**Portable electric cement mixer: product brief**

**Who and why**
- Small builders and hire shops need a tilting-drum mixer that one person can wheel, fill, run and empty.
- Volume: 3,000 a year.

**Mixing**
- Batches: 110 L of wet concrete (about 2,600 N) or 60 L of mortar.
- Drum speed 20 to 30 rpm.
- Duty: three minutes' mixing in every ten.
- Life: 10,000 batches.

**Filling and pouring**
- Mouth at least 350 mm clear.
- Lip no higher than 1,250 mm when filling.
- Pours to either side into a barrow with a 450 mm rim.
- Drum holds itself for concrete, for mortar, upright, pouring, and mouth down for storage.
- Tilting a full drum takes at most 250 N from each hand.
- Releasing the hold takes at most 150 N, whatever is in the drum.

**Size and moving**
- At most 1,500 mm long, 950 mm wide (site gates) and 1,500 mm high, with the drum at any angle.
- At most 90 kg empty.
- Stands safely with a full batch on ground that slopes 5 degrees.

**Power and surroundings**
- Household socket, 230 V, 50 Hz, plug CEE 7/7; at most 1,200 W input.
- Must not restart by itself after a power cut.
- Outdoors in rain, grit and cement slurry; electrical parts IP44.
- Machine safety to EN 12151.

**Cost**
- Factory cost at most €230, for a shop price near €500.

**Who makes it**
- A maker of site machinery with its own cutting, forming, machining, welding and painting. Regular suppliers offer castings, forgings, pressings, mouldings, rubber, springs, gears, motors and standard parts.

## Design

**What the batch does to the machine**

The brief's concrete batch weighs 2,600 N. People overfill, so I size the structure for 3,000 N. The drum with its gear adds about 400 N.

To turn it, I assume that the mix is carried 65 mm to one side: 3,000 × 0.065 = 195 Nm. At 27 rpm (2.8 rad/s) that is about 550 W, so a motor of 0.7 kW output leaves room for losses.

**Where to put the drive**

The drum must tilt all the way round while it turns. One layout hangs a gearmotor under the drum on the tilting yoke. The user then tilts the motor too, its cable winds up with each full turn, and a gearbox for 200 Nm eats into €230.

Instead I put a pinion on the tilt axis itself, meshing with a ring gear under the drum's flange. The mesh stays put at every tilt, and the motor stays on the stand. The ring has 144 teeth of module 5 and the pinion 10, so 14.4:1. Cutting teeth on a 724 mm ring is dear, so it is sand cast in grey iron with its teeth as cast and about 1 mm of backlash in full mesh.

A four-pole motor would need half the reduction, but it gives twice the torque for the same power and so needs far more iron and copper. I take a two-pole motor at 2,750 rpm and let the belt do the rest: 2,750 / 7.1 / 14.4 = 27 rpm. A V-belt needs a small pulley of about 63 mm, hence a large one near 450 mm. A ten-rib PJ belt runs on 20 mm, and the large pulley is 156 mm. The motor sits below the tilt axis, outside the post.

**Height of the tilt axis**

The mouth's rim sweeps a radius of 417 mm about the tilt axis. A 450 mm barrow asks for an axis above 867 mm. When filling for concrete, at 38 degrees, the lower lip stands 165 mm above the axis, so 1,250 mm allows up to 1,085 mm. I choose 935 mm. The mouth then clears the bolted flanges in the middle of the stand by about 40 mm.

**Yoke and hub**

The drum is carried from below on one hub, which leaves the mouth free. Two pipe arms, 42.4 × 3.6 mm, run from a central boss to the pivots. Each carries half of 3,400 N at 421 mm from the boss: 1,700 × 421 / 3,930 mm³ = 182 MPa. With the drum level, twist raises this to about 216 MPa. That calls for S355.

The drum shaft stands in the boss and carries two sealed 6206 bearings, with centres 72.5 mm apart. With the drum level, the upper one sees 3,400 × 218.5 / 72.5 = 10.2 kN against a static rating of about 11 kN, a thin margin, and not shown until the load's size and place in the level drum are worked out. Set side by side they would be far overloaded. The shaft is 42CrMo4, because its bearing shoulder can take only a 1 mm fillet. Shims under its end set the gear mesh on each machine, and the empty drum stands 1.5 mm out of full mesh because a batch bends the yoke down.

A closed cup, a lip seal, a flange gasket and bonded seals under the blade bolts keep slurry in the drum and out of the bearings.

**Tilting and holding**

I estimate that a wet batch pulls toward pouring with up to 90 Nm. A geared tilt would be light but slow, and it costs more. A plain handwheel with a 223 mm rim radius needs 90 / (2 × 0.223) = 202 N a hand.

Both hands are then busy, so a foot must release the lock. A sprung bolt rises into a disc with eight notches: upright, mouth down, and 38, 63 and 145 degrees to each side. At 145 degrees the cone falls 11.5 degrees toward the mouth, so the drum empties. The spring rate is 81,500 × 2⁴ / (8 × 18³ × 8) = 3.5 N/mm. Compressed 34 mm with the pedal down, it asks 119 N.

**Standing on rough ground**

Four feet rock, so the mixer stands on two wheels and one foot. The wheel track is 744 mm. Beside the drum the support reaches about 245 mm to each side. A 5 degree slope moves a load at axis height by 82 mm, and the tilted batch adds 30 mm.

The stand is two bolted halves, each a 50.8 mm square post with a round cross tube and a brace. The halves share one welding jig, and only the second gets the lock's guides.

**How the pieces are made**

- **Drum:** two halves in DC01, 2.28 mm below and 1.52 mm above. A deep-drawing tool for a bowl this size is hard to repay at 3,000 a year, so both are spun. The lower one's wall opens by 1 degree toward its flange. A bar hoop is welded outside the mouth, with the sheet's cut edge melted into it.
- **Brackets, leg, blades and disc:** laser-cut sheet, bent where needed, with one inside radius per thickness.
- **Posts, tubes and arms:** stock sections, sawn, drilled or bent. Their weldments are powder coated whole, with seats masked.
- **Shafts, boss and cup:** turned. The cup's first 20 mm is bored oversize and fits nothing, so weld shrinkage there does no harm.
- **Large pulley:** die-cast aluminium, finished by turning.
- **Cover:** injection-moulded polypropylene with a 3 mm wall.

I buy the motor, no-volt switch, belt, bearings, seals, wheels and fasteners. The motor is rated for 40% duty. Its thermostat drops out the switch, which stays off until someone presses start.

**Order of assembly**

Bolt the frame halves together and add the axle frame, wheels, leg, pedal and lock. Fit the pinion and its shaft in the yoke, screw on the guard's second piece, lower the yoke into the posts and bolt on the handwheel. Build the drum with hub, blades, gasket and ring gear, then lower it on to its shims and bolt the shaft from below. End plate, pulleys, motor and belt follow, then wiring and cover.

**Check against the brief**

The model that follows still has the direct pedal, the 223 mm rim and the 145 degree notches, which must be changed before its release.

- **Batch:** to be tested. I estimate 136 L to the lip at 38 degrees and 74 L at 63.
- **Speed:** met, 27 rpm at the motor's rated speed, within 20 to 30.
- **Duty, input and plug:** met, 40% against 30%, 1,000 W against 1,200 W, and CEE 7/7.
- **Mouth:** met, 390 mm against 350 mm.
- **Filling height:** met, 1,100 mm at worst against 1,250 mm.
- **Barrow:** met in height, as the lip never sweeps below 518 mm. The pour is to be tested: at 145 degrees the lip's lowest point is only about 43 mm to the side of the cross tubes' centreline, so the last of the mix may dribble on them. The pouring notches must move to about 140 degrees, which puts the lip at 78 mm but leaves the cone a fall of only 6.5 degrees, so emptying must be tested there.
- **Holding positions:** met, to both sides.
- **Hand effort:** missed while the drum turns; 202 N by the sum above, before friction. While the drum turns, its drive can add 195 / 14.4 = 13.5 Nm, which makes it 232 N. Pivot friction at 0.15 adds 3,400 × 0.15 × 0.0212 = 10.8 Nm: 256 N against 250 N. The rim must grow to about 250 mm radius, for 229 N.
- **Release force:** missed when a batch hangs on the bolt: about 3,600 N of side forces at 0.15 friction add some 540 N. It is 119 N only if the user first takes the load on the wheel. The pedal must therefore work the bolt through a lever of about 6:1, with 90 mm of travel for the bolt's 15. With the drive's 13.5 Nm on top of the batch's 90, that asks (119 + 540 × 103.5 / 90) / 6 = 123 N, to be tested with grit on the bolt. The lever's pivot on the leg, its link to the rod and the room for its travel above the ground are still to be worked out. The instructions tell the user to hold the wheel first.
- **Size:** met; 1,310 mm long, about 830 mm wide and 1,351 mm high at the worst tilt, against 1,500, 950 and 1,500 mm.
- **Mass:** met, 81 kg against 90 kg.
- **Wheeling by one person:** not shown; the lift at the foot's end and a place to grip must be worked out.
- **Slope:** met by the sum above, 112 mm against 245 mm.
- **Life:** to be tested. I expect the yoke's welds to give out first, at around 40,000 batches. The drum shaft's shoulder may see about 700 MPa against a yield of about 650, so it may yield locally. Its fatigue over 10,000 batches must be worked out; if it falls short, a larger fillet needs a chamfered ring under the bearing.
- **No restart:** met by the no-volt switch.
- **IP44:** the motor is IP44 and the switch box IP54. An ordinary plug has no such rating, so I buy a splashproof one rated IP44. The built machine is to be tested.
- **EN 12151:** to be assessed. The guard closes both sides of the mesh; the rest of the ring stays open. Closing only the side where the teeth run together in mixing would not do: when the motor stops, a batch carried to one side can swing the drum back, and the teeth then run together on the other. That side has a second piece, because the guard must first pass over the yoke's neck and the pinion's pin be driven in. The assessment must settle whether the rest of the ring needs a cover.
- **Cost:** not costed; it must be, against €230, before release. The cast ring, two-pole motor, spun drum and direct handwheel serve it.

One more limit: with only a run capacitor, the motor should be started with the drum empty. A power cut can leave it full, so this stays open: the motor needs a start capacitor, or proof that it starts a full batch.

design.py (build123d, millimetres) builds the pieces and their assembly, and ends with product, the parts list, where each made piece names the folder of its shop programs. Its other words: bodies: what moves as one, the first standing still; joins: how the copies of a body hold; joints: a tree, each at 0 in the pose drawn; after: joints that move first; holds_by: the pair that keeps a setting, or hand, or load; stops: copies that meet at the end of a range; couples: gears, screws, belts and cables; springs: their two ends; cables: drawn only; order: each copy with the way it comes from, and how far; show: about six seconds of the product at work; slack: loose by nature, but captive; carries: the load of its use; yearly: how many are made in a year; spec: the ratings, loads, sizes and flows of such a product. Part 1 of 3:

FILE: design.py
"""Portable electric cement mixer, 180 litres, with a tilting drum and a pedal lock."""
from math import acos, asin, atan, cos, degrees, hypot, pi, radians, sin, sqrt, tan

from build123d import *


# Stock
THIN, LIGHT, MEDIUM, THICK, PLATE, HEAVY = 1.52, 1.9, 2.28, 3.04, 4.76, 6.35  # sheet gauges; bends have an inside radius of one thickness
PIPE, PIPE_WALL, PIPE_HEAVY_WALL = 42.4, 3.6, 6.4  # DN 32 pipe, and its heavy wall
M5_CLEAR, M6_CLEAR, M8_CLEAR = 5.5, 7, 9
M5_SPRING, M6_SPRING, M12_SPRING = (9.2, 5.1, 1.2), (11.8, 6.1, 1.6), (21.1, 12.2, 2.5)  # DIN 127 B, pressed flat

# Stand
AXIS_Z = 935  # tilt axis
POST, POST_WALL, POST_X, POST_LOW = 50.8, 2, 448, 395
POST_IN, POST_OUT = POST_X - POST / 2, POST_X + POST / 2
LEG_BOLT_X, LEG_BOLT_Z = 442, (417, 478)
TOP_BOLT_X, BRACKET_BOLT_Z, PIVOT_BOLT_Z = 452, 675, 885
CROSS_D, CROSS_WALL, CROSS_Z = 41.275, 2, 445
FLANGE_BOLT_R, FLANGE_LOBE = 38, 13
BRACE_INSIDE, BRACE_BACK, BRACE_DEPTH, BRACE_LAND = 26, 87, 50, 9
SADDLE = POST + 0.5  # inside of the channels that clasp a post; the bolts draw them shut
SADDLE_W = SADDLE + 2 * THICK
SOCKET_LOW, SOCKET_TOP, SOCKET_DEPTH, SOCKET_NARROW, SOCKET_KNEE = 385, 497, 64, 52, 440  # as deep as the brake's gooseneck allows
STRUT_Z, STRUT_SLOPE, STRUT_WIDE, STRUT_FLANGE, STRUT_TOE = 398, 47, 54, 17, 27
STRUT_RIB, STRUT_RIB_AT = (300, 5, 4), 165  # length and width of its top, and height
LEG_TOP, LEG_DEPTH = 499, 50
FOOT_IN, FOOT_OUT, FOOT_W, FOOT_NOSE, FOOT_TAPER, FOOT_LIP = 375, 486, 210, 90, 60, 14
WHEEL_D, WHEEL_W, WHEEL_RIM, WHEEL_HUB, WHEEL_HUB_D, WHEEL_Y = 225, 50, 156, 58, 42, 372
WHEEL_RIBS, WHEEL_RIB_W, WHEEL_RIB_SWEEP = 6, 2.5, 55
AXLE_X, AXLE_D, AXLE_WALL, AXLE_L, AXLE_WASHER, SPLIT_PIN = 432, 25.4, 2.5, 830, (25.8, 38, 2), 5
STRUT_LEAN = degrees(atan((LEG_BOLT_X - AXLE_X) / (STRUT_Z - WHEEL_D / 2)))  # about the axle, so that both flanges land on the socket
AXLE_PIN_Y = [WHEEL_Y + s * (WHEEL_HUB / 2 + AXLE_WASHER[2] + 3) for s in (-1, 1)]

# Pivots and yoke
SLEEVE_D, SLEEVE_BORE, SLEEVE_L = 50.8, 43, 40  # greased; the play lets the trunnions lean as the yoke bends
POST_TOP = AXIS_Z - SLEEVE_D / 2
STUB, STUB_LOW = POST - 2 * POST_WALL - 0.6, 80
YOKE_X, YOKE_Z, YOKE_R, YOKE_TOP = 389, 623, 145, 840
NECK_BACK = YOKE_X + PIPE / 2 + THICK
NECK_WEB = (827, 924)
NECK_SIDE = [(382, 940), (382, 872), (370, 838), (370, 812), (392, 795)]
BOSS_D, BOSS_LOW, BOSS_TOP, BOSS_POCKET_X, BOSS_WAIST = 63.5, 570, 666, 24, (18, 6, 60)
BOSS_POCKET_D, BOSS_RECESS, BOSS_FLOOR, M12_CLEAR = 43, (32, 10), 8, 13.5
TRUNNION_IN, TILT_TRUNNION_OUT, DRIVE_TRUNNION_OUT = 383, 527, 485
GUARD_W, GUARD_TOP, GUARD_LOW, GUARD_HOLE, GUARD_SHORT, GUARD_LONG, GUARD_KNEE = 118, 48, 36, 50, 20, 75, 48
GUARD_FLOOR, GUARD_NOTCH, GUARD_GAP = (52, 70), (29, 34), 4  # the floor's tip, its corner round the neck, and the wing's gap to the ring
GUARD_SCREWS, GUARD_TAB = [(0, -34), (0, -50)], 18
GUARD_SIDE_SCREWS, GUARD_SIDE_FLOOR = [(11, -22), (11, 28)], (64, 68)  # out from the short wing's bend and up from the tilt axis; the floor's tip

# Tilt control
HUB_IN = POST_OUT + 1
HUB_L, HUB_BOLT_X, HUB_BOLT_HOLE = TILT_TRUNNION_OUT - HUB_IN, 503, 8.2
DISC_D, NOTCH_DEPTH = 140, 12
CONCRETE_TILT, MORTAR_TILT, POUR_TILT = 38, 63, 145  # a notch for each on either side, one upright and one for storage
NOTCHES = [0, 180] + [s * tilt for s in (-1, 1) for tilt in (CONCRETE_TILT, MORTAR_TILT, POUR_TILT)]
SPOKES, SPOKE_W, SPOKE_ROOT, SPOKE_DISH, SPOKE_X = 4, 46, 36, 13.5, 518
RIM_R, RIM_TUBE, RIM_WALL = 223, 25.4, 1.5
GUIDE, GUIDE_L, GUIDE_BORE, GUIDE_Z = 22.225, 50, 14.684, (587, 788)
ROD_X = POST_OUT + GUIDE / 2
LOCK_D, LOCK_LOW, LOCK_TOP, LOCK_STROKE, LOCK_TAP, LOCK_DRILL = 14.287, 575, AXIS_Z - DISC_D / 2 + NOTCH_DEPTH, 15, 22, 26
SPRING_D, SPRING_WIRE, SPRING_COILS, SPRING_FREE, SPRING_FITTED, SPRING_PIN_D = 20, 2, 8, 92, 73, 4
SPRING_Z = GUIDE_Z[0] + GUIDE_L
SPRING_PIN_Z = SPRING_Z + SPRING_FITTED + SPRING_PIN_D / 2
ROD_D, ROD_LOW, ROD_TOP, ROD_THREAD = 9.525, 103, LOCK_LOW + 16, 32
PEDAL_Z, PEDAL_L, PEDAL_W, STOP_L, STOP_W = 130, 47, 60, 24, 44
LEG_BACK = POST_OUT + THICK

# Gears: a crown ring with cast teeth and a hobbed pinion, 14.4 : 1
MODULE, PRESSURE, RING_TEETH, PINION_TEETH, PINION_SHIFT, BACKLASH = 5, 25, 144, 10, 0.2, 2
PINION_X, PINION_FACE, PINION_HUB, PINION_FILLET, PINION_PIN = 344, 22, 30, 1.5, 5
ROOT_FILLET, ROOT_FLARE = 0.3 * MODULE, 1.3  # the hob leaves a tooth this many degrees wider at its root
PINION_L = TRUNNION_IN - PINION_X
PINION_PIN_AT, PINION_TURN = PINION_FACE + 7.5, Rot(0, 0, 180 / PINION_TEETH)  # a tooth space stands under the ring's first tooth
PINION_TIP, PINION_BASE = MODULE * (PINION_TEETH / 2 + 1 + PINION_SHIFT), MODULE * PINION_TEETH / 2 * cos(radians(PRESSURE))
RING_IN, RING_OUT, RING_TOP, RING_DRAFT = 343, 362, 984, 1.5
MESH_LIFT = 1.5  # the empty drum stands this much out of full mesh: a batch bends the yoke down by as much
RING_PITCH_Z = AXIS_Z + MODULE * (PINION_TEETH / 2 + PINION_SHIFT) + MESH_LIFT
RING_SCREWS, RING_SCREW_R, RING_TAP, RING_DRILL = 6, 352.5, 11, 12.5
RING_HOLES = PolarLocations(RING_SCREW_R, RING_SCREWS).locations

# Drum: its sizes are those of the inside
DRUM_SHEET = MEDIUM  # the lower half
LOWER_R, LOWER_DEPTH, LOWER_DRAFT, LOWER_CORNER, FLANGE_BEND = 335, 308, 1, 48, 6
DISH_FLAT, DISH_R, DISH_ANGLE = 45, 700, 14
UPPER_R, UPPER_WALL, UPPER_CONE, SHOULDER, LIP = 328, 163, 46.5, 20, 9
MOUTH_R, BEAD_R, BEAD = 195, 200, 9.525
GASKET, GASKET_HOLE, GASKET_STOP = 2.5, 12.5, (12, 6.4, 1.6)  # closed-cell EPDM, squeezed down to an M6 washer at each screw
LOWER_Z = RING_TOP + DRUM_SHEET
UPPER_Z = LOWER_Z + GASKET_STOP[2]
CONE_R, CONE_TOP, CONE_HOLE, VENT_R, VENT_D = 160, 42, 50, 95, 4
BLADE_BOLT_Z, BLADE_BOLT_R, BLADE_FOOT_R, BLADE_TAB, BLADE_HOLE, BLADE_EDGE, BLADE_LIP, BLADE_SCOOP = 867, 265, 250, 44, 11, 314, 45, 40
BLADE_HEEL, BLADE_TOE, BLADE_WINDOW, BLADE_WINDOW_AT = (222, -240), (200, 215), (44, 76), [(278, -150), (270, -50), (264, 50)]
BLADE_OFFSET, BLADE_BOLT_HOLE, BONDED_SEAL = 20, 8.5, (14, 8.7, 1)  # the tabs are bolted steel on steel; a bonded seal lies under each head
TAB_FLAT = BLADE_OFFSET - 2 * THICK  # to each side of its bolt

# Drum hub
HUB_BEARING = (30, 62, 16, 40.3)  # 6206: bore, outside, width, outside of the inner ring
HUB_SEAL, SEAL_LEAD = (40, 62, 7), 20  # DIN 3760 AS, and the angle of the lead-in for its lips
CUP_D, CUP_Z, CUP_L, CUP_SEAT, CUP_RECESS, CUP_GROOVE_AT = 76.2, 671, 140, 126, (54, 7), 35
CUP_MOUTH, SEAL_BORE, CUP_RELIEF, CUP_RAMP = (64, 20), 62.03, 62.6, 3  # the mouth takes the weld's shrinkage and fits nothing; the seal's seat is H8
BORE_GROOVE, HUB_GROOVE = (65, 2.15), (28.6, 1.6)  # DIN 472 62 and DIN 471 30
HUB_BEARING_Z = (CUP_Z + CUP_GROOVE_AT + BORE_GROOVE[1] + 0.3, CUP_Z + CUP_SEAT - HUB_BEARING[2])
SPACER_D, SPACER_BORE, SPACER_L = 38.1, 30.3, HUB_BEARING_Z[1] - HUB_BEARING_Z[0] - HUB_BEARING[2]
OUTER_SPACER = (60.325, 54)  # carries the press's force from one outer ring to the other
SHIM, SHIMS = (20, 28, 1), 3  # under the shaft's end, in the greased socket; more or fewer set the depth of the mesh
SHAFT_STUB, STUB_PLAY, SHAFT_TAP, SHAFT_DRILL, SHAFT_END = 80, 0.2, 28, 33, 5
STUB_FILLET, SEAT_FILLET = 10, 1  # where the batch bends the shaft most; the second is the largest that a 6206 clears
SHIM_Z = BOSS_LOW + BOSS_RECESS[1] + BOSS_FLOOR
SHAFT_Z = SHIM_Z + SHIMS * SHIM[2] + SHAFT_STUB
SEAT_TIGHT, SLIP = 0.01, 0.04
CUP_BORE = HUB_BEARING[1] - 2 * SEAT_TIGHT  # N7, as the outer rings turn under the load

# Drive
DRIVE_BEARING = (15, 35, 11, 21.4)  # 6202
DRIVE_D, DRIVE_COLLAR, DRIVE_END, NOSE = 14, 19.05, 4, (21, 1.5)
DRIVE_GROOVE, TRUNNION_GROOVE = (13.4, 1.1), (39.5, 1.85)  # DIN 471 14 and 42
KEY, KEY_L, KEY_SUNK, KEYWAY, KEYWAY_TO = 5, 32, 3, 5.05, 9.3  # DIN 6885 A; the hub slides on (D10)
BIG_D, SMALL_D, BELT_L, BELT_X = 156, 20, 737, 501  # 7.1 : 1 at the belt's cords, so the drum makes 27 rpm
RIBS, RIB_PITCH, RIB_ANGLE, RIB_DEPTH, RIB_ROOT, BELT_BACK = 10, 2.34, 40, 2, 0.5, 1.8  # ISO 9982 PJ
PULLEY_W, BIG_RIM, BIG_WEB, BIG_HUB, BIG_L, BIG_HOLES, BIG_HOLE_D, BIG_HOLE_R, DIE_DRAFT = 26, 6, 4, 26, 43, 6, 30, 42, 2
SMALL_HUB, SET_SCREW, SET_SCREW_AT = 26, (5, 8), 5
BELT_RUN = BELT_L - pi * (BIG_D + SMALL_D) / 2
BELT_CENTRES = (BELT_RUN + sqrt(BELT_RUN**2 - 2 * (BIG_D - SMALL_D) ** 2)) / 4
MOTOR_Z, MOTOR_X = AXIS_Z - BELT_CENTRES, 527
MOTOR_D, MOTOR_L, MOTOR_COWL = 138, 160, 28  # a two-pole mixer motor with a stack of 75; it turns anticlockwise, seen from its shaft
MOTOR_SHAFT_D, MOTOR_SHAFT, MOTOR_FLAT, MOTOR_BOX, MOTOR_BOX_AT = 12, 40, 1, (94, 46, 70), 40
MOTOR_FLANGE, MOTOR_SPIGOT, MOTOR_BOLTS = (105, 11), (70, 2.5), 85  # FT85 face
HAT_W, HAT_H, HAT_FOOT, HAT_BOLT_Y, HAT_BOLT_Z, HAT_SLOT = 112, 130, 44, 88, 40, 25
LEVER_HOLE = 11  # in the end plate: a bar in it levers the motor down to tension the belt

# Motor box
LUG_Y, LUG_R, LUG_MIDDLE = 46, 14, 31
PLATE_X = POST_OUT + PLATE
BOX_SHEET = THICK  # the end plate; a thinner one would ring at the motor's speed
COVER_X = PLATE_X + BOX_SHEET
BOX_W, BOX_LOW, BOX_TOP, BOX_CORNER = 264, 607, 1036, 16
BOX_Z, BOX_H = (BOX_LOW + BOX_TOP) / 2, BOX_TOP - BOX_LOW
PLATE_HOLE, BRACKET_H, BRACKET_DEPTH = 60, 54, 42
LOUVRE, LOUVRE_Y, LOUVRE_Z, LOUVRE_PITCH, LOUVRES = (54, 13, 8), 50, 735, 18, 7
COVER_WALL, COVER_DEPTH, COVER_RIM, COVER_LEDGE, COVER_DRAFT, COVER_EDGE = 3, 225, 14, 12, 2, 11
COVER_LIP, LIP_PLAY, PLATE_INSET, DRAIN, DRAIN_Y = 3, 0.5, 2, (14, 3), 70  # the rim laps over the plate's edge
COVER_ROOF, COVER_BROW, COVER_FLOOR = (4, 115, 400), (40, 55), (12, 13)  # fall, depth and radius of each turn of the side view
GRIP_Z, GRIP_H, GRIP_DEPTH = 881, 40, 21
PANEL_LOW, PANEL_TOP, PANEL_DEPTH, PANEL_CORNER, PANEL_RISE = 670, 960, 165, 28, 2
BOSS_SCREW, SCREW_EDGE = (10, 3.3, 12), 7.5  # boss, pilot and its depth for ST4.2
COVER_SCREWS = [(s * (BOX_W / 2 - SCREW_EDGE), z) for s in (-1, 1) for z in (30 - BOX_H / 2, 0, BOX_H / 2 - 30)] + [(0, BOX_H / 2 - SCREW_EDGE)]
SWITCH_Z, SWITCH_FACE, SWITCH_BODY, SWITCH_SCREW_Y, BUTTON, BUTTON_Y, BUTTON_TRAVEL = 834, (88, 46, 6), (56, 34, 46), 37, (18, 22, 7), 11, 3
GLAND_Y, GLAND_HOLE, UNIT_GLAND = 72, 16.2, (16, 12)  # the last on switch and motor
VENT_LENGTHS, VENT_PITCH, VENT_WIDE, VENT_DEEP = (62, 100, 116, 116, 100, 62), 18, 15, 10  # louvres that open downward
DUCT_D, DUCT_WALL, DUCT_GAP = 130, 1.8, 3  # a collar leads their air to the fan cowl
EARTH_AT, LUG_SHEET, LUG_BARREL, LUG_L = (90, -188), 0.75, 3.3, 11

UP = (Align.CENTER, Align.CENTER, Align.MIN)
DOWN = (Align.CENTER, Align.CENTER, Align.MAX)


# ---------------------------------------------------------------- features that recur
def channel(inside, depth, t):
    """Section of a bent channel: its back on x = 0, its legs toward -x."""
    with BuildSketch() as section:
        with Locations((-depth, 0)):
            RectangleRounded(2 * depth, inside + 2 * t, 2 * t)
            RectangleRounded(2 * depth - 2 * t, inside, t, mode=Mode.SUBTRACT)
        Rectangle(depth, inside + 2 * t, align=(Align.MAX, Align.CENTER), mode=Mode.INTERSECT)
    return section.sketch


def fold(plane, a, b, angle, t):
    """Adds a bend on the left of the edge a-b of a sheet that lies on plane. Gives the flange's plane: x from a to b, y outward."""
    a, b = plane.from_local_coords(a), plane.from_local_coords(b)
    edge = Plane(a, b - a, plane.z_dir)
    hinge = Axis(edge.from_local_coords((0, 0, 2 * t if angle > 0 else -t)), edge.x_dir if angle > 0 else -edge.x_dir)
    face = Face(Wire.make_polygon([a, b, b + edge.z_dir * t, a + edge.z_dir * t]))
    add(Solid.revolve(face, abs(angle), hinge))
    return Plane(Vertex(a).rotate(hinge, abs(angle)).center(), edge.x_dir, edge.z_dir.rotate(hinge, abs(angle)))


def spun(inside, t):
    """The shell of thickness t on the right of a line that is drawn in r and z."""
    with BuildPart() as shell:
        with BuildSketch(Plane.XZ):
            make_face(inside.offset_2d(t, side=Side.RIGHT).edges())
        revolve(axis=Axis.Z)
    return shell.part


def turned(*outline):
    """The solid of revolution of an outline in r and z."""
    with BuildPart() as part:
        with BuildSketch(Plane.XZ):
            Polygon(*outline, align=None)
        revolve(axis=Axis.Z)
    return part.part


def tube(outside, bore, length, edge=0):
    with BuildPart() as part:
        Cylinder(outside / 2, length, align=UP)
        Cylinder(bore / 2, length, align=UP, mode=Mode.SUBTRACT)
        if edge:
            chamfer(part.edges().filter_by(GeomType.CIRCLE), edge)
    return part.part


def cross_holes(d, *places):
    """Through holes along y, at places in x and z."""
    with BuildPart() as holes:
        with BuildSketch(Plane.XZ):
            with Locations(*places):
                Circle(d / 2)
        extrude(amount=POST, both=True)
    return holes.part


def rib_places(middle):
    return [middle + (k - (RIBS - 1) / 2) * RIB_PITCH for k in range(RIBS)]


def rib_grooves(radius, middle, depth=RIB_DEPTH):
    """The PJ grooves under a radius, as outlines in r and z."""
    half = lambda down: RIB_ROOT / 2 + (RIB_DEPTH - down) * tan(radians(RIB_ANGLE / 2))
    return [[(radius + 0.2, z - half(-0.2)), (radius - depth, z - half(depth)), (radius - depth, z + half(depth)), (radius + 0.2, z + half(-0.2))] for z in rib_places(middle)]


def keyed_bore(length):
    with BuildPart() as bore:
        Cylinder(DRIVE_D / 2, length, align=UP)
        Box(KEYWAY_TO, KEYWAY, length, align=(Align.MIN, Align.CENTER, Align.MIN))
    return bore.part


# ---------------------------------------------------------------- stand
POST_HOLES = [(LEG_BOLT_X - POST_X, z - POST_LOW) for z in LEG_BOLT_Z] + [(TOP_BOLT_X - POST_X, z - POST_LOW) for z in (BRACKET_BOLT_Z, PIVOT_BOLT_Z)]
SADDLE_HOLES = [(LEG_BOLT_X - LEG_BACK, z) for z in LEG_BOLT_Z]


def make_post():
    with BuildPart() as post:
        with BuildSketch():
            RectangleRounded(POST, POST, 2 * POST_WALL)
            offset(amount=-POST_WALL, mode=Mode.SUBTRACT)
        extrude(amount=POST_TOP - POST_LOW)
        add(cross_holes(M8_CLEAR, *POST_HOLES), mode=Mode.SUBTRACT)
    return post.part


def make_cross_tube():
    return tube(CROSS_D, CROSS_D - 2 * CROSS_WALL, POST_IN - PLATE)


def make_frame_flange():
    with BuildPart() as flange:
        with BuildSketch():
            RegularPolygon(FLANGE_BOLT_R, 3)
            offset(amount=FLANGE_LOBE)
            Circle(CROSS_D / 4, mode=Mode.SUBTRACT)  # vents the welded tube
            with PolarLocations(FLANGE_BOLT_R, 3):
                Circle(M8_CLEAR / 2, mode=Mode.SUBTRACT)
        extrude(amount=PLATE)
    return flange.part


def make_brace():
    """A channel mitred between post and cross tube; the origin is the corner that it spans."""
    near, end = BRACE_BACK - BRACE_DEPTH, BRACE_BACK - BRACE_LAND
    with BuildPart() as brace:
        with BuildSketch():
            with Locations((BRACE_BACK, 0)):
                add(channel(BRACE_INSIDE, BRACE_DEPTH, LIGHT))
        extrude(amount=end, both=True)
        with BuildSketch(Plane.XZ):
            Polygon((near, -near), (BRACE_BACK, -BRACE_BACK), (BRACE_BACK, BRACE_BACK), (near, near), align=None)
        extrude(amount=BRACE_INSIDE, both=True, mode=Mode.INTERSECT)
    return brace.part


def make_axle_socket():
    with BuildPart() as socket:
        with BuildSketch(Plane.XY.offset(SOCKET_LOW)):
            add(channel(SADDLE, SOCKET_DEPTH, THICK))
        extrude(amount=SOCKET_TOP - SOCKET_LOW)
        with BuildSketch(Plane.XZ) as side:
            Polygon((0, SOCKET_LOW), (0, SOCKET_TOP), (-SOCKET_NARROW, SOCKET_TOP), (-SOCKET_DEPTH, SOCKET_KNEE), (-SOCKET_DEPTH, SOCKET_LOW), align=None)
            fillet(side.vertices().group_by(Axis.Y)[-1].sort_by(Axis.X)[0], 14)
        extrude(amount=SADDLE, both=True, mode=Mode.INTERSECT)
        add(cross_holes(M8_CLEAR, *SADDLE_HOLES), mode=Mode.SUBTRACT)
    return socket.part

def make_strut():
    """A tapering channel, open outward: its flanges meet the socket at the top and straddle the axle."""
    t, lean = MEDIUM, tan(radians(STRUT_SLOPE))
    length = (STRUT_Z - WHEEL_D / 2 - AXLE_D / 2) / sin(radians(STRUT_SLOPE))
    top, axle = STRUT_WIDE / 2 - 2 * t, AXLE_D / 2 - t
    low = top + (axle - top) * length / (length + STRUT_TOE + STRUT_FLANGE)
    with BuildPart() as strut:
        with BuildSketch():
            Polygon((0, 0), (0, length), (-low, length), (-top, 0), align=None)
        extrude(amount=t)
        with BuildSketch(fold(Plane.XY, (-top, 0), (-low, length), 90, t)):
            Polygon((-2 * t * lean, 0), (length + STRUT_TOE, 0), (length + STRUT_TOE + STRUT_FLANGE / lean, STRUT_FLANGE), (-(2 * t + STRUT_FLANGE) * lean, STRUT_FLANGE), align=None)
        extrude(amount=t)
        mirror(about=Plane.YZ)
        with BuildSketch():
            with Locations((0, STRUT_RIB_AT)):
                SlotOverall(STRUT_RIB[0] + 2 * STRUT_RIB[2], STRUT_RIB[1] + 2 * STRUT_RIB[2], rotation=90)
        rib = extrude(amount=STRUT_RIB[2], taper=45, mode=Mode.PRIVATE)
        add(Pos(0, 0, t) * rib)
        add(rib, mode=Mode.SUBTRACT)
    return strut.part


AXLE_HOLES = [(0, AXLE_L / 2 + s * y) for s in (-1, 1) for y in AXLE_PIN_Y]


def make_axle():
    with BuildPart() as axle:
        add(tube(AXLE_D, AXLE_D - 2 * AXLE_WALL, AXLE_L))
        add(cross_holes(SPLIT_PIN, *AXLE_HOLES), mode=Mode.SUBTRACT)
    return axle.part


def make_leg():
    with BuildPart() as leg:
        with BuildSketch(Plane.XY.offset(PLATE)):
            add(channel(SADDLE, LEG_DEPTH, THICK))
        extrude(amount=LEG_TOP - PLATE)
        add(cross_holes(M8_CLEAR, *SADDLE_HOLES), mode=Mode.SUBTRACT)
    return leg.part

def make_foot():
    length, half = FOOT_OUT - FOOT_IN, FOOT_W / 2
    with BuildPart() as foot:
        with BuildSketch() as sole:
            Polygon((length, -half), (length, half), (FOOT_TAPER, half), (0, FOOT_NOSE / 2), (0, -FOOT_NOSE / 2), (FOOT_TAPER, -half), align=None)
            fillet(sole.vertices().sort_by(Axis.X)[:4], 25)
        extrude(amount=PLATE)
        with BuildSketch(fold(Plane.XY, (length, half), (length, -half), 90, PLATE)) as lip:
            Rectangle(FOOT_W, FOOT_LIP, align=Align.MIN)
            fillet(lip.vertices().group_by(Axis.Y)[-1], 4)
        extrude(amount=PLATE)
    return foot.part


# ---------------------------------------------------------------- pivots and yoke
def make_pivot_sleeve():
    return tube(SLEEVE_D, SLEEVE_BORE, SLEEVE_L, 0.5)


def make_pivot_stub():
    """A channel that plugs into the post and cradles the sleeve; the origin is on the tilt axis."""
    inside = STUB - 2 * THICK
    shoulder = sqrt(SLEEVE_D**2 - inside**2) / 2
    with BuildPart() as stub:
        with BuildSketch(Plane.XY.offset(-STUB_LOW)):
            add(channel(inside, STUB - 1, THICK))
        extrude(amount=STUB_LOW - shoulder)
        with Locations((0, 0, -SLEEVE_D / 2)):
            Box(4 * THICK, STUB, SLEEVE_D, align=UP, mode=Mode.SUBTRACT)
        add(cross_holes(M8_CLEAR, (TOP_BOLT_X - POST_X - STUB / 2, PIVOT_BOLT_Z - AXIS_Z)), mode=Mode.SUBTRACT)
    return stub.part


def make_motor_flange():
    with BuildPart() as flange:
        with BuildSketch():
            lean = asin((LUG_MIDDLE - LUG_R) / LUG_Y)
            middle, lug = (LUG_MIDDLE * cos(lean), LUG_MIDDLE * sin(lean)), (LUG_R * cos(lean), LUG_Y + LUG_R * sin(lean))
            Polygon((-middle[0], middle[1]), middle, lug, (-lug[0], lug[1]), align=None)
            with Locations((0, LUG_Y)):
                Circle(LUG_R)
                Circle(M8_CLEAR / 2, mode=Mode.SUBTRACT)
            mirror(about=Plane.XZ)
            Circle(LUG_MIDDLE)
            Circle(SLEEVE_BORE / 2 + 0.3, mode=Mode.SUBTRACT)
        extrude(amount=PLATE)
    return flange.part


def make_yoke_arm():
    with BuildPart() as arm:
        with BuildLine(Plane.XZ) as path:
            FilletPolyline((BOSS_POCKET_X, 0), (YOKE_X, 0), (YOKE_X, YOKE_TOP - YOKE_Z), radius=YOKE_R)
        with BuildSketch(Plane.YZ.offset(BOSS_POCKET_X)):
            Circle(PIPE / 2)
            Circle(PIPE / 2 - PIPE_WALL, mode=Mode.SUBTRACT)
        sweep(path=path.wire())
    return arm.part


def make_yoke_neck():
    """A channel that joins the arm to the trunnion; the origin is where its back meets the tilt axis."""
    side = [(x - NECK_BACK, z - AXIS_Z) for x, z in NECK_SIDE]
    low, top, root = NECK_WEB[0] - AXIS_Z, NECK_WEB[1] - AXIS_Z, -2 * THICK - 1
    with BuildPart() as neck:
        with BuildSketch():
            add(channel(PIPE + 0.5, PIPE + 2 * THICK, THICK))
        extrude(amount=AXIS_Z - YOKE_Z, both=True)
        with BuildSketch(Plane.XZ):
            Polygon((root, low), (0, low), (0, top), (root, top), (root, side[0][1]), *side, align=None)
        extrude(amount=PIPE, both=True, mode=Mode.INTERSECT)
        with BuildSketch(Plane.YZ):
            Circle(PIPE / 2)
            with Locations(*GUARD_SCREWS):
                Circle(M5_CLEAR / 2)
        extrude(amount=-THICK, mode=Mode.SUBTRACT)
    return neck.part


BOSS_SOCKET = BOSS_TOP - SHIM_Z


def make_yoke_boss():
    length = BOSS_TOP - BOSS_LOW
    at, wide, waist = BOSS_WAIST
    with BuildPart() as boss:
        Cylinder(BOSS_D / 2, length, align=UP)
        Cylinder(BOSS_RECESS[0] / 2, BOSS_RECESS[1], align=UP, mode=Mode.SUBTRACT)
        with Locations((0, 0, length)):
            CounterBoreHole(M12_CLEAR / 2, HUB_BEARING[0] / 2, BOSS_SOCKET)
        ends = boss.faces().sort_by(Axis.Z)
        chamfer(ends[0].edges() + ends[-1].edges(), 1)
        with Locations((0, 0, at)):
            add(tube(BOSS_D, waist, wide), mode=Mode.SUBTRACT)
        with BuildSketch(Plane.YZ.offset(BOSS_POCKET_X)):
            with Locations((0, YOKE_Z - BOSS_LOW)):
                Circle(BOSS_POCKET_D / 2)
        pocket = extrude(amount=BOSS_D / 2, mode=Mode.SUBTRACT)
        mirror(pocket, about=Plane.YZ, mode=Mode.SUBTRACT)
    return boss.part


def make_tilt_trunnion():
    with BuildPart() as trunnion:
        add(tube(PIPE, PIPE - 2 * PIPE_WALL, TILT_TRUNNION_OUT - TRUNNION_IN))
        add(cross_holes(HUB_BOLT_HOLE, (0, HUB_BOLT_X - TRUNNION_IN)), mode=Mode.SUBTRACT)
    return trunnion.part


DRIVE_TRUNNION_L = DRIVE_TRUNNION_OUT - TRUNNION_IN
TRUNNION_GROOVE_AT = PLATE_X + 0.5 - TRUNNION_IN
TRUNNION_GROOVE_IN = DRIVE_TRUNNION_L - TRUNNION_GROOVE_AT - TRUNNION_GROOVE[1]
TRUNNION_BORE, TRUNNION_SEAT = DRIVE_BEARING[1] - SEAT_TIGHT, DRIVE_BEARING[2] + 0.2


def make_drive_trunnion():
    with BuildPart() as trunnion:
        add(tube(PIPE, PIPE - 2 * PIPE_HEAVY_WALL, DRIVE_TRUNNION_L))
        with Locations((0, 0, 0), (0, 0, DRIVE_TRUNNION_L - TRUNNION_SEAT)):
            Cylinder(TRUNNION_BORE / 2, TRUNNION_SEAT, align=UP, mode=Mode.SUBTRACT)
        ends = trunnion.faces().sort_by(Axis.Z)
        chamfer(ends[0].edges() + ends[-1].edges(), 0.5)
        with Locations((0, 0, TRUNNION_GROOVE_AT), (0, 0, TRUNNION_GROOVE_IN)):  # both ends alike, so that it can't be welded in the wrong way round
            add(tube(PIPE, *TRUNNION_GROOVE), mode=Mode.SUBTRACT)
    return trunnion.part


GUARD_DROP = GUARD_TOP - (RING_PITCH_Z - MODULE - GUARD_GAP - AXIS_Z)  # from the guard's top down to where it passes under the ring


def make_pinion_guard():
    """x across, y up, z toward the drum. The long wing and its floor shut the side where the teeth run together."""
    t, half, height = THIN, GUARD_W / 2, GUARD_TOP + GUARD_LOW
    with BuildPart() as guard:
        with BuildSketch():
            with Locations((0, -GUARD_LOW)):
                Rectangle(GUARD_W, height, align=(Align.CENTER, Align.MIN))
            SlotCenterPoint(*GUARD_SCREWS, GUARD_TAB)
            with Locations(*GUARD_SCREWS):
                Circle(M5_CLEAR / 2, mode=Mode.SUBTRACT)
            Circle(GUARD_HOLE / 2, mode=Mode.SUBTRACT)
        extrude(amount=t)
        with BuildSketch(fold(Plane.XY, (-half, -GUARD_LOW), (-half, GUARD_TOP), 90, t)) as wing:
            Rectangle(height, GUARD_SHORT, align=Align.MIN)
            fillet(wing.vertices().group_by(Axis.Y)[-1], 3)
            with Locations(*[(z + GUARD_LOW, out) for out, z in GUARD_SIDE_SCREWS]):
                Circle(M5_CLEAR / 2, mode=Mode.SUBTRACT)
        extrude(amount=t)
        long_wing = fold(Plane.XY, (half, GUARD_TOP), (half, -GUARD_LOW), 90, t)
        with BuildSketch(long_wing) as wing:
            Polygon((0, 0), (height, 0), (height, GUARD_LONG), (GUARD_DROP, GUARD_LONG), (GUARD_DROP, GUARD_KNEE), (0, GUARD_SHORT), align=None)
            fillet(wing.vertices().filter_by(lambda v: v.Y > 0 and v.X < height - 1), 5)
        extrude(amount=t)
        with BuildSketch(fold(long_wing, (height, GUARD_LONG), (height, 2 * t), 90, t)) as floor:
            (tip, nose), (side, front) = GUARD_FLOOR, GUARD_NOTCH
            Polygon(*[(GUARD_LONG - out, across) for out, across in ((GUARD_LONG, 0), (2 * t, 0), (2 * t, side), (front, side), (front, tip), (nose, tip))], align=None)
            fillet(floor.vertices().filter_by(lambda v: v.Y > 0), 3)
        extrude(amount=t)
    return guard.part


def make_guard_side():
    """x toward the drum, y down, z toward the pinion. Lies on the outside of the guard's short wing and shuts the side where the teeth run together if the drum swings back."""
    t, height, start = THIN, GUARD_TOP + GUARD_LOW, 2 * THIN
    with BuildPart() as side_guard:
        with BuildSketch() as wing:
            Polygon((GUARD_SHORT, 0), (GUARD_KNEE, GUARD_DROP), (GUARD_LONG, GUARD_DROP), (GUARD_LONG, height), (start, height), (start, 0), align=None)
            fillet(wing.vertices().filter_by(lambda v: v.X > start + 1 and v.Y < height - 1), 5)
            with Locations(*[(out, GUARD_TOP - z) for out, z in GUARD_SIDE_SCREWS]):
                Circle(M5_CLEAR / 2, mode=Mode.SUBTRACT)
        extrude(amount=t)
        with BuildSketch(fold(Plane.XY, (start, height), (GUARD_LONG, height), 90, t)) as floor:
            (tip, nose), (side, front) = GUARD_SIDE_FLOOR, GUARD_NOTCH
            Polygon(*[(out - start, across) for out, across in ((start, 0), (GUARD_LONG, 0), (nose, tip), (front, tip), (front, side + t), (start, side + t))], align=None)
            fillet(floor.vertices().filter_by(lambda v: v.Y > 0), 3)
        extrude(amount=t)
    return side_guard.part


# ---------------------------------------------------------------- tilt control
def make_handwheel_hub():
    with BuildPart() as hub:
        add(tube(SLEEVE_D, SLEEVE_BORE, HUB_L, 0.5))
        add(cross_holes(HUB_BOLT_HOLE, (0, HUB_BOLT_X - HUB_IN)), mode=Mode.SUBTRACT)
    return hub.part


def make_index_disc():
    with BuildPart() as disc:
        with BuildSketch() as face:
            Circle(DISC_D / 2)
            with Locations(*[Rot(0, 0, tilt) * Pos(DISC_D / 2, 0) for tilt in NOTCHES]):
                RectangleRounded(2 * NOTCH_DEPTH, LOCK_D + 0.6, 1, mode=Mode.SUBTRACT)
            fillet(face.vertices().filter_by(lambda v: hypot(v.X, v.Y) > DISC_D / 2 - 1), 1.5)
            Circle(SLEEVE_D / 2 + 0.15, mode=Mode.SUBTRACT)
        extrude(amount=HEAVY)
    return disc.part


DISH = radians(SPOKE_DISH)
SPOKE_START = SPOKE_ROOT + 1.5 * PLATE * sin(DISH)
SPOKE_REACH = (RIM_R - SPOKE_START) / cos(DISH)
RIM_X = SPOKE_X + PLATE * (2 - 1.5 * cos(DISH)) + SPOKE_REACH * sin(DISH)


def make_spoke_cross():
    half, length = SPOKE_W / 2, SPOKE_REACH - RIM_TUBE / 2
    sag = half**2 / (2 * RIM_R - RIM_TUBE)
    with BuildPart() as cross:
        with BuildSketch() as middle:
            with PolarLocations(0, SPOKES):
                Rectangle(SPOKE_ROOT, SPOKE_W, align=(Align.MIN, Align.CENTER))
            fillet(middle.vertices().sort_by_distance((0, 0, 0))[:SPOKES], SPOKE_ROOT - half - 1)
            Circle(SLEEVE_D / 2 + 0.15, mode=Mode.SUBTRACT)
        extrude(amount=PLATE)
        for k in range(SPOKES):
            with BuildSketch(fold(Plane.XY.rotated((0, 0, 360 * k / SPOKES)), (-half, SPOKE_ROOT), (half, SPOKE_ROOT), SPOKE_DISH, PLATE)):
                with BuildLine():
                    Polyline((0, length - sag), (0, 0), (SPOKE_W, 0), (SPOKE_W, length - sag))
                    ThreePointArc((SPOKE_W, length - sag), (half, length), (0, length - sag))
                make_face()
            extrude(amount=PLATE)
    return cross.part


def make_handwheel_rim():
    with BuildPart() as rim:
        with BuildSketch(Plane.XZ):
            with Locations((RIM_R, 0)):
                Circle(RIM_TUBE / 2)
                Circle(RIM_TUBE / 2 - RIM_WALL, mode=Mode.SUBTRACT)
        revolve(axis=Axis.Z)
    return rim.part


def make_rod_guide():
    with BuildPart() as guide:
        Box(GUIDE, GUIDE, GUIDE_L, align=UP)
        Hole(GUIDE_BORE / 2)
    return guide.part


def make_lock_bolt():
    with BuildPart() as bolt:
        Cylinder(LOCK_D / 2, LOCK_TOP - LOCK_LOW, align=UP)
        chamfer(bolt.edges().filter_by(GeomType.CIRCLE), 0.8)
        Cylinder(10 / 2, LOCK_TAP, align=UP, mode=Mode.SUBTRACT)  # tapped M10
        Cylinder(8.5 / 2, LOCK_DRILL, align=UP, mode=Mode.SUBTRACT)
        add(cross_holes(SPRING_PIN_D, (0, SPRING_PIN_Z - LOCK_LOW)), mode=Mode.SUBTRACT)
    return bolt.part


def make_lock_spring():
    """The room that its coils take, as fitted."""
    return tube(SPRING_D, SPRING_D - 2 * SPRING_WIRE, SPRING_FITTED)


def make_pedal_rod():
    with BuildPart() as rod:
        Cylinder(ROD_D / 2, ROD_TOP - ROD_LOW, align=UP)
        with Locations((0, 0, ROD_TOP - ROD_LOW)):
            Cylinder(10 / 2, ROD_THREAD, align=DOWN)  # rolled M10; the end is first reduced to the pitch diameter
    return rod.part


def slotted_lug(length, width, t, heel, slot):
    """A plate with a slot for the pedal rod, which stands at the origin; its heel faces the leg."""
    with BuildPart() as lug:
        with BuildSketch() as face:
            with Locations((-heel, 0)):
                Rectangle(length, width, align=(Align.MIN, Align.CENTER))
            fillet(face.vertices().group_by(Axis.X)[-1], width / 5)
            SlotCenterPoint((-heel, 0), (0, 0), slot, mode=Mode.SUBTRACT)
        extrude(amount=t)
    return lug.part


def make_pedal():
    return slotted_lug(PEDAL_L, PEDAL_W, PLATE, ROD_X - LEG_BACK - 1, ROD_D + 0.2)


def make_pedal_stop():
    return slotted_lug(STOP_L, STOP_W, HEAVY, ROD_X - LEG_BACK, ROD_D + 1.5)


# ---------------------------------------------------------------- drum
def wall_radius(z):
    return LOWER_R + z * tan(radians(LOWER_DRAFT))


def cone_height(r):
    return UPPER_WALL + (UPPER_R - r) * tan(radians(UPPER_CONE))


DISH_KNEE = DISH_FLAT + DISH_R * tan(radians(DISH_ANGLE / 2))

# Where a blade bolts to the inside of the drum; z points out through the sheet
DISH_SEAT = Pos(BLADE_FOOT_R, 0, (BLADE_FOOT_R - DISH_KNEE) * tan(radians(DISH_ANGLE)) - LOWER_DEPTH) * Rot(0, 180 - DISH_ANGLE, 0)
WALL_SEAT = Pos(wall_radius(BLADE_BOLT_Z - LOWER_Z), 0, BLADE_BOLT_Z - LOWER_Z) * Rot(0, 90 + LOWER_DRAFT, 0)
CONE_SEAT = Pos(BLADE_BOLT_R, 0, cone_height(BLADE_BOLT_R)) * Rot(0, UPPER_CONE, 0)
DRUM_SIDES = Rot(0, 0, 180), Rot(0, 0, 0)
# A flat tab meets the round wall, dish and cone with its edges, and its bolt draws the sheet in by this much
TAB_RISES = [TAB_FLAT**2 * sin(radians(slope)) / (2 * r) for slope, r in ((90, LOWER_R), (DISH_ANGLE, BLADE_FOOT_R), (UPPER_CONE, BLADE_BOLT_R))]


def lower_drum_line():
    rise = radians(DISH_ANGLE)
    wall = (LOWER_DEPTH - (LOWER_R - DISH_KNEE) * tan(rise)) / (1 - tan(rise) * tan(radians(LOWER_DRAFT)))
    corners = (CUP_D / 2 + 0.1, -LOWER_DEPTH), (DISH_KNEE, -LOWER_DEPTH), (wall_radius(-wall), -wall), (LOWER_R, 0), (RING_OUT, 0)
    with BuildLine() as line:
        FilletPolyline(*corners, radius=(DISH_R, LOWER_CORNER, FLANGE_BEND + DRUM_SHEET))
    return line.wire()


def dish_rise(r):
    return DISH_R - sqrt(DISH_R**2 - (r - DISH_FLAT) ** 2)


def make_lower_drum():
    with BuildPart() as drum:
        add(spun(lower_drum_line(), DRUM_SHEET))
        with Locations(*RING_HOLES):
            Hole(M6_CLEAR / 2)
        with Locations((0, VENT_R)):
            Hole(VENT_D / 2)  # vents the room under the hub cone
        with Locations(*[side * seat for side in DRUM_SIDES for seat in (WALL_SEAT, DISH_SEAT)]):
            Cylinder(BLADE_BOLT_HOLE / 2, 4 * DRUM_SHEET, mode=Mode.SUBTRACT)
    return drum.part


def upper_drum_line():
    """From the lip up the cone, to just past where the mouth is cut."""
    lip, neck = RING_OUT + 1.5, MOUTH_R - 2
    corners = (lip, -LIP), (lip, 0), (UPPER_R, 0), (UPPER_R, UPPER_WALL), (neck, cone_height(neck))
    with BuildLine() as line:
        FilletPolyline(*corners, radius=(THIN, FLANGE_BEND + THIN, SHOULDER))
    return line.wire()


def make_upper_drum():
    with BuildPart() as drum:
        add(spun(upper_drum_line(), THIN))
        Hole(MOUTH_R)
        with Locations(*RING_HOLES):
            Hole(M6_CLEAR / 2)
        with Locations(*[side * CONE_SEAT for side in DRUM_SIDES]):
            Cylinder(BLADE_BOLT_HOLE / 2, 4 * THIN, mode=Mode.SUBTRACT)
    return drum.part


BEAD_Z = UPPER_Z + cone_height(BEAD_R) + (THIN + BEAD / 2) / cos(radians(UPPER_CONE))


def make_mouth_ring():
    """It lies on the outside of the cone, and the weld melts the sheet's edge into it, so that the mix runs out over no step."""
    with BuildPart() as ring:
        Torus(BEAD_R, BEAD / 2)
    return ring.part


def hub_cone_line():
    foot = LOWER_Z - LOWER_DEPTH + dish_rise(CONE_R) - CUP_Z - CUP_L
    with BuildLine() as line:
        FilletPolyline((CONE_R, foot), (CONE_TOP, 0), (CONE_HOLE / 2, 0), radius=4 * LIGHT)
    return line.wire()


def make_hub_cone():
    """Stays the top of the bearing cup against the drum's base."""
    return spun(hub_cone_line(), LIGHT)


def make_drum_gasket():
    with BuildPart() as gasket:
        add(tube(2 * RING_OUT, 2 * RING_IN, GASKET))
        with Locations(*RING_HOLES):
            Hole(GASKET_HOLE / 2)
    return gasket.part


def pinion_tooth(r):
    """Half the angle that a tooth of the pinion takes at a radius."""
    involute, angle = lambda a: tan(a) - a, radians(PRESSURE)
    return (pi / 2 + 2 * PINION_SHIFT * tan(angle)) / PINION_TEETH + involute(angle) - involute(acos(min(PINION_BASE / r, 1)))

def ring_casting():
    """A face gear: at each radius a space is that of the rack which rolls on the pinion there, so the flanks twist.
    The back lies on z = 0 and the teeth point down; a tooth stands under each screw."""
    pitch_line, axis = RING_PITCH_Z - RING_TOP, AXIS_Z + MESH_LIFT - RING_TOP
    tip, root = pitch_line - MODULE, pitch_line + 1.35 * MODULE
    draft = -tip * tan(radians(RING_DRAFT))
    with BuildPart() as tooth_space:
        for r in (RING_IN - 0.5, RING_OUT + 0.5):
            rolls = r * PINION_TEETH / RING_TEETH
            flank = acos(PINION_BASE / rolls)
            half = rolls * pinion_tooth(rolls) + BACKLASH / 4 + (axis + rolls - tip) * tan(flank)
            with BuildSketch(Plane.YZ.offset(r)) as space:
                with Locations((0, tip)):
                    Trapezoid(2 * half, root - tip, 90 - degrees(flank), align=(Align.CENTER, Align.MIN))
                fillet(space.vertices().group_by(Axis.Y)[-1], ROOT_FILLET)
        loft(ruled=True)
    with BuildPart() as ring:
        add(turned((RING_IN, 0), (RING_IN + draft, tip), (RING_OUT - draft, tip), (RING_OUT, 0)))
        with PolarLocations(0, RING_TEETH, 180 / RING_TEETH):
            add(tooth_space.part, mode=Mode.SUBTRACT)
    return ring.part


def make_ring_gear():
    with BuildPart() as ring:
        add(ring_casting())
        with Locations(*RING_HOLES):
            Cylinder(6 / 2, RING_TAP, align=DOWN, mode=Mode.SUBTRACT)  # tapped M6
            Cylinder(5 / 2, RING_DRILL, align=DOWN, mode=Mode.SUBTRACT)
    return ring.part


def make_blade():
    """x is the drum's radius and y its height."""
    t, half = THICK, BLADE_TAB / 2
    lower = Pos(0, 0, LOWER_Z - UPPER_Z)
    seats = lower * WALL_SEAT, lower * DISH_SEAT, CONE_SEAT
    tabs = [[(Rot(-90, 0, 0) * seat * Pos(u, 0, -rise - 2 * t)).position for u in (-half, half)] for seat, rise in zip(seats, TAB_RISES)]
    with BuildPart() as blade:
        with BuildSketch():
            Polygon(BLADE_HEEL, *tabs[1][::-1], (BLADE_EDGE, BLADE_HEEL[1] + half), *tabs[0][::-1], (BLADE_EDGE, tabs[0][0].Y + half), (BLADE_EDGE, UPPER_WALL - half), *tabs[2][::-1], BLADE_TOE, align=None)
            with Locations(*BLADE_WINDOW_AT):
                RectangleRounded(*BLADE_WINDOW, 10, mode=Mode.SUBTRACT)
        extrude(amount=t)
        for a, b in tabs:
            with BuildSketch(fold(Plane.XY, a, b, 90, t)) as tab:
                Rectangle(BLADE_TAB, 2 * TAB_FLAT, align=Align.MIN)
                fillet(tab.vertices().group_by(Axis.Y)[-1], 6)
                with Locations((half, TAB_FLAT)):
                    Circle(BLADE_HOLE / 2, mode=Mode.SUBTRACT)
            extrude(amount=t)
        with BuildSketch(fold(Plane.XY, BLADE_HEEL, BLADE_TOE, -BLADE_SCOOP, t)) as lip:
            Rectangle((Vector(BLADE_TOE) - Vector(BLADE_HEEL)).length, BLADE_LIP, align=Align.MIN)
            fillet(lip.vertices().group_by(Axis.Y)[-1], 20)
        extrude(amount=t)
    return blade.part


def cup_bore():
    """Diameters and depths from the mouth inward: weld relief, seal seat, bearing seat, relief, bearing seat."""
    (mouth, deep), low, high = CUP_MOUTH, HUB_BEARING_Z[0] + HUB_BEARING[2] - CUP_Z + 1, HUB_BEARING_Z[1] - CUP_Z - 1
    return [(mouth, deep), (SEAL_BORE, deep + CUP_RAMP), (SEAL_BORE, CUP_GROOVE_AT + 0.5), (CUP_BORE, CUP_GROOVE_AT + 1.5),
            (CUP_BORE, low), (CUP_RELIEF, low + CUP_RAMP), (CUP_RELIEF, high - CUP_RAMP), (CUP_BORE, high), (CUP_BORE, CUP_SEAT)]

def make_bearing_cup():
    with BuildPart() as cup:
        Cylinder(CUP_D / 2, CUP_L, align=UP)
        add(turned((0, 0), (CUP_MOUTH[0] / 2, 0), *[(d / 2, z) for d, z in cup_bore()], (0, CUP_SEAT)), mode=Mode.SUBTRACT)
        Cylinder(CUP_RECESS[0] / 2, CUP_SEAT + CUP_RECESS[1], align=UP, mode=Mode.SUBTRACT)
        ends = cup.faces().sort_by(Axis.Z)
        chamfer(ends[0].edges() + ends[-1].edges(), 1)
        with Locations((0, 0, CUP_GROOVE_AT)):
            Cylinder(BORE_GROOVE[0] / 2, BORE_GROOVE[1], align=UP, mode=Mode.SUBTRACT)
    return cup.part


SHAFT_COLLAR, SHAFT_GROOVE_AT = HUB_BEARING_Z[0] - SHAFT_Z, CUP_Z + CUP_SEAT - SHAFT_Z + 0.1
SHAFT_TOP = SHAFT_GROOVE_AT + SHAFT_END


def make_drum_shaft():
    """The stub stands on its end in the boss. The origin is where it tapers out to the collar, on which the lip seal runs."""
    stub, collar, seat = (HUB_BEARING[0] - STUB_PLAY) / 2, HUB_SEAL[0] / 2, (HUB_BEARING[0] + SEAT_TIGHT) / 2
    taper = (collar - stub) / tan(radians(SEAL_LEAD))
    with BuildPart() as shaft:
        with BuildSketch(Plane.XZ) as section:
            Polygon((0, -SHAFT_STUB), (stub, -SHAFT_STUB), (stub, 0), (collar, taper), (collar, SHAFT_COLLAR), (seat, SHAFT_COLLAR), (seat, SHAFT_TOP), (0, SHAFT_TOP), align=None)
            for root, radius in (((stub, 0), STUB_FILLET), ((seat, SHAFT_COLLAR), SEAT_FILLET)):
                fillet(section.vertices().sort_by_distance(root)[0], radius)
        revolve(axis=Axis.Z)
        levels = shaft.faces().filter_by(Axis.Z).sort_by(Axis.Z)
        chamfer([f.outer_wire().edge() for f in (levels[0], levels[-1])], 1)
        with Locations((0, 0, SHAFT_GROOVE_AT)):
            add(tube(HUB_SEAL[0], *HUB_GROOVE), mode=Mode.SUBTRACT)
        with Locations((0, 0, -SHAFT_STUB)):
            Cylinder(12 / 2, SHAFT_TAP, align=UP, mode=Mode.SUBTRACT)  # tapped M12
            Cylinder(10.2 / 2, SHAFT_DRILL, align=UP, mode=Mode.SUBTRACT)
    return shaft.part


def make_bearing_spacer():
    return tube(SPACER_D, SPACER_BORE, SPACER_L, 0.5)


def make_outer_spacer():
    return tube(*OUTER_SPACER, SPACER_L, 0.5)


# ---------------------------------------------------------------- drive
DRIVE_SEATS = (PINION_L, PINION_L + DRIVE_TRUNNION_L - DRIVE_BEARING[2])
BIG_AT = PINION_L + DRIVE_TRUNNION_L
DRIVE_GROOVE_AT, KEY_AT = BIG_AT + BIG_L + 0.2, BIG_AT + BIG_L / 2
DRIVE_L = DRIVE_GROOVE_AT + DRIVE_END


def make_drive_shaft():
    width = DRIVE_BEARING[2]
    with BuildPart() as shaft:
        Cylinder((DRIVE_D - SLIP) / 2, DRIVE_L, align=UP)
        chamfer(shaft.edges().filter_by(GeomType.CIRCLE), 0.5)
        with Locations((0, 0, DRIVE_SEATS[0] + 0.5)):
            Cylinder((DRIVE_BEARING[0] + SEAT_TIGHT) / 2, DRIVE_TRUNNION_L - 1, align=UP)
        with Locations((0, 0, DRIVE_SEATS[0] + width)):
            Cylinder(DRIVE_COLLAR / 2, DRIVE_TRUNNION_L - 2 * width, align=UP)
        with Locations((0, 0, DRIVE_GROOVE_AT)):
            add(tube(DRIVE_COLLAR, *DRIVE_GROOVE), mode=Mode.SUBTRACT)
        with BuildSketch(Plane.YZ.offset(DRIVE_D / 2 - KEY_SUNK)):
            with Locations((0, KEY_AT)):
                SlotOverall(KEY_L, KEY, rotation=90)
        extrude(amount=KEY, mode=Mode.SUBTRACT)
        add(cross_holes(PINION_PIN, (0, PINION_PIN_AT)), mode=Mode.SUBTRACT)
    return shaft.part


def make_pinion():
    root = PINION_TIP - 2.25 * MODULE
    radii = [root] + [PINION_BASE + (PINION_TIP - PINION_BASE) * (k / 5) ** 2 for k in range(6)]
    flank = [Vector(r * cos(pinion_tooth(r)), r * sin(pinion_tooth(r))) for r in radii]
    with BuildSketch() as tooth:
        with BuildLine():
            Polyline((0, 0), flank[0].rotate(Axis.Z, ROOT_FLARE), flank[1])
            Spline(*flank[1:])
            RadiusArc(flank[-1], (PINION_TIP, 0), PINION_TIP)
            mirror(about=Plane.XZ)
        make_face()
    with BuildPart() as pinion:
        with BuildSketch() as wheel:
            Circle(root)
            with PolarLocations(0, PINION_TEETH):
                add(tooth.sketch)
            fillet(wheel.vertices().filter_by(lambda v: hypot(v.X, v.Y) < root + 0.01), ROOT_FILLET)
        extrude(amount=PINION_FACE)
        Cylinder(PINION_HUB / 2, PINION_L - NOSE[1], align=UP)
        fillet(pinion.faces().filter_by(Axis.Z).sort_by(Axis.Z)[1].inner_wires()[0].edges(), PINION_FILLET)
        Cylinder(NOSE[0] / 2, PINION_L, align=UP)
        Hole(DRIVE_D / 2)
        add(PINION_TURN * cross_holes(PINION_PIN, (0, PINION_PIN_AT)), mode=Mode.SUBTRACT)
    return pinion.part


BIG_MIDDLE = BELT_X - DRIVE_TRUNNION_OUT
SMALL_MIDDLE = MOTOR_X - THICK - BELT_X
SMALL_L = SMALL_MIDDLE + PULLEY_W / 2


def big_pulley_casting(stock=0):
    """Hub, web and rim with their draft from the middle of the web, and stock on the faces that are turned."""
    draft, half, rim, web, hub = tan(radians(DIE_DRAFT)), PULLEY_W / 2, BIG_D / 2 - BIG_RIM, BIG_WEB / 2, BIG_HUB / 2
    with BuildPart() as casting:
        with BuildSketch(Plane.XZ.shift_origin((0, 0, BIG_MIDDLE))) as section:
            for s, reach in ((-1, BIG_MIDDLE + stock), (1, BIG_L - BIG_MIDDLE + stock)):
                outside, bore = BIG_D / 2 + stock, DRIVE_D / 2 - stock
                Polygon((bore - reach * draft, 0), (outside + half * draft, 0), (outside, s * half), (rim + half * draft, s * half), (rim, s * web), (hub + reach * draft, s * web), (hub, s * reach), (bore, s * reach), align=None)
            fillet(section.vertices().filter_by(lambda v: abs(abs(v.Y) - web) < 0.01), 2)
        revolve(axis=Axis.Z)
        with BuildSketch(Plane.XY.offset(BIG_MIDDLE - web)):
            with PolarLocations(BIG_HOLE_R, BIG_HOLES):
                Circle(BIG_HOLE_D / 2)
        extrude(amount=BIG_WEB, taper=-2 * DIE_DRAFT, mode=Mode.SUBTRACT)
    return casting.part


BIG_GRIP = (BIG_HUB - 1, 14)


def make_large_pulley():
    with BuildPart() as pulley:
        add(big_pulley_casting())
        Cylinder(BIG_D / 2, BIG_L, align=UP, mode=Mode.INTERSECT)
        add(tube(BIG_D, NOSE[0], NOSE[1]), mode=Mode.SUBTRACT)
        with Locations((0, 0, BIG_L - BIG_GRIP[1])):
            add(tube(2 * BIG_HUB, *BIG_GRIP), mode=Mode.SUBTRACT)
        add([turned(*groove) for groove in rib_grooves(BIG_D / 2, BIG_MIDDLE)], mode=Mode.SUBTRACT)
        add(keyed_bore(BIG_L), mode=Mode.SUBTRACT)
    return pulley.part


def make_small_pulley():
    with BuildPart() as pulley:
        Cylinder(SMALL_HUB / 2, SMALL_L - PULLEY_W, align=UP)
        Cylinder(SMALL_D / 2, SMALL_L, align=UP)
        add([turned(*groove) for groove in rib_grooves(SMALL_D / 2, SMALL_MIDDLE)], mode=Mode.SUBTRACT)
        Hole(MOTOR_SHAFT_D / 2)
        with BuildSketch(Plane.YZ):
            with Locations((0, SET_SCREW_AT)):
                Circle(SET_SCREW[0] / 2)  # tapped M5, over the shaft's flat
        extrude(amount=SMALL_HUB / 2, mode=Mode.SUBTRACT)
    return pulley.part


# ---------------------------------------------------------------- motor box
PLATE_BOLTS = [(s * LUG_Y, AXIS_Z - BOX_Z) for s in (-1, 1)] + [(s * HAT_BOLT_Y, MOTOR_Z - BOX_Z + k * HAT_BOLT_Z) for s in (-1, 1) for k in (-1, 1)]
LOUVRE_AT = [(s * LOUVRE_Y, LOUVRE_Z - BOX_Z + k * LOUVRE_PITCH) for s in (-1, 1) for k in range(LOUVRES)]
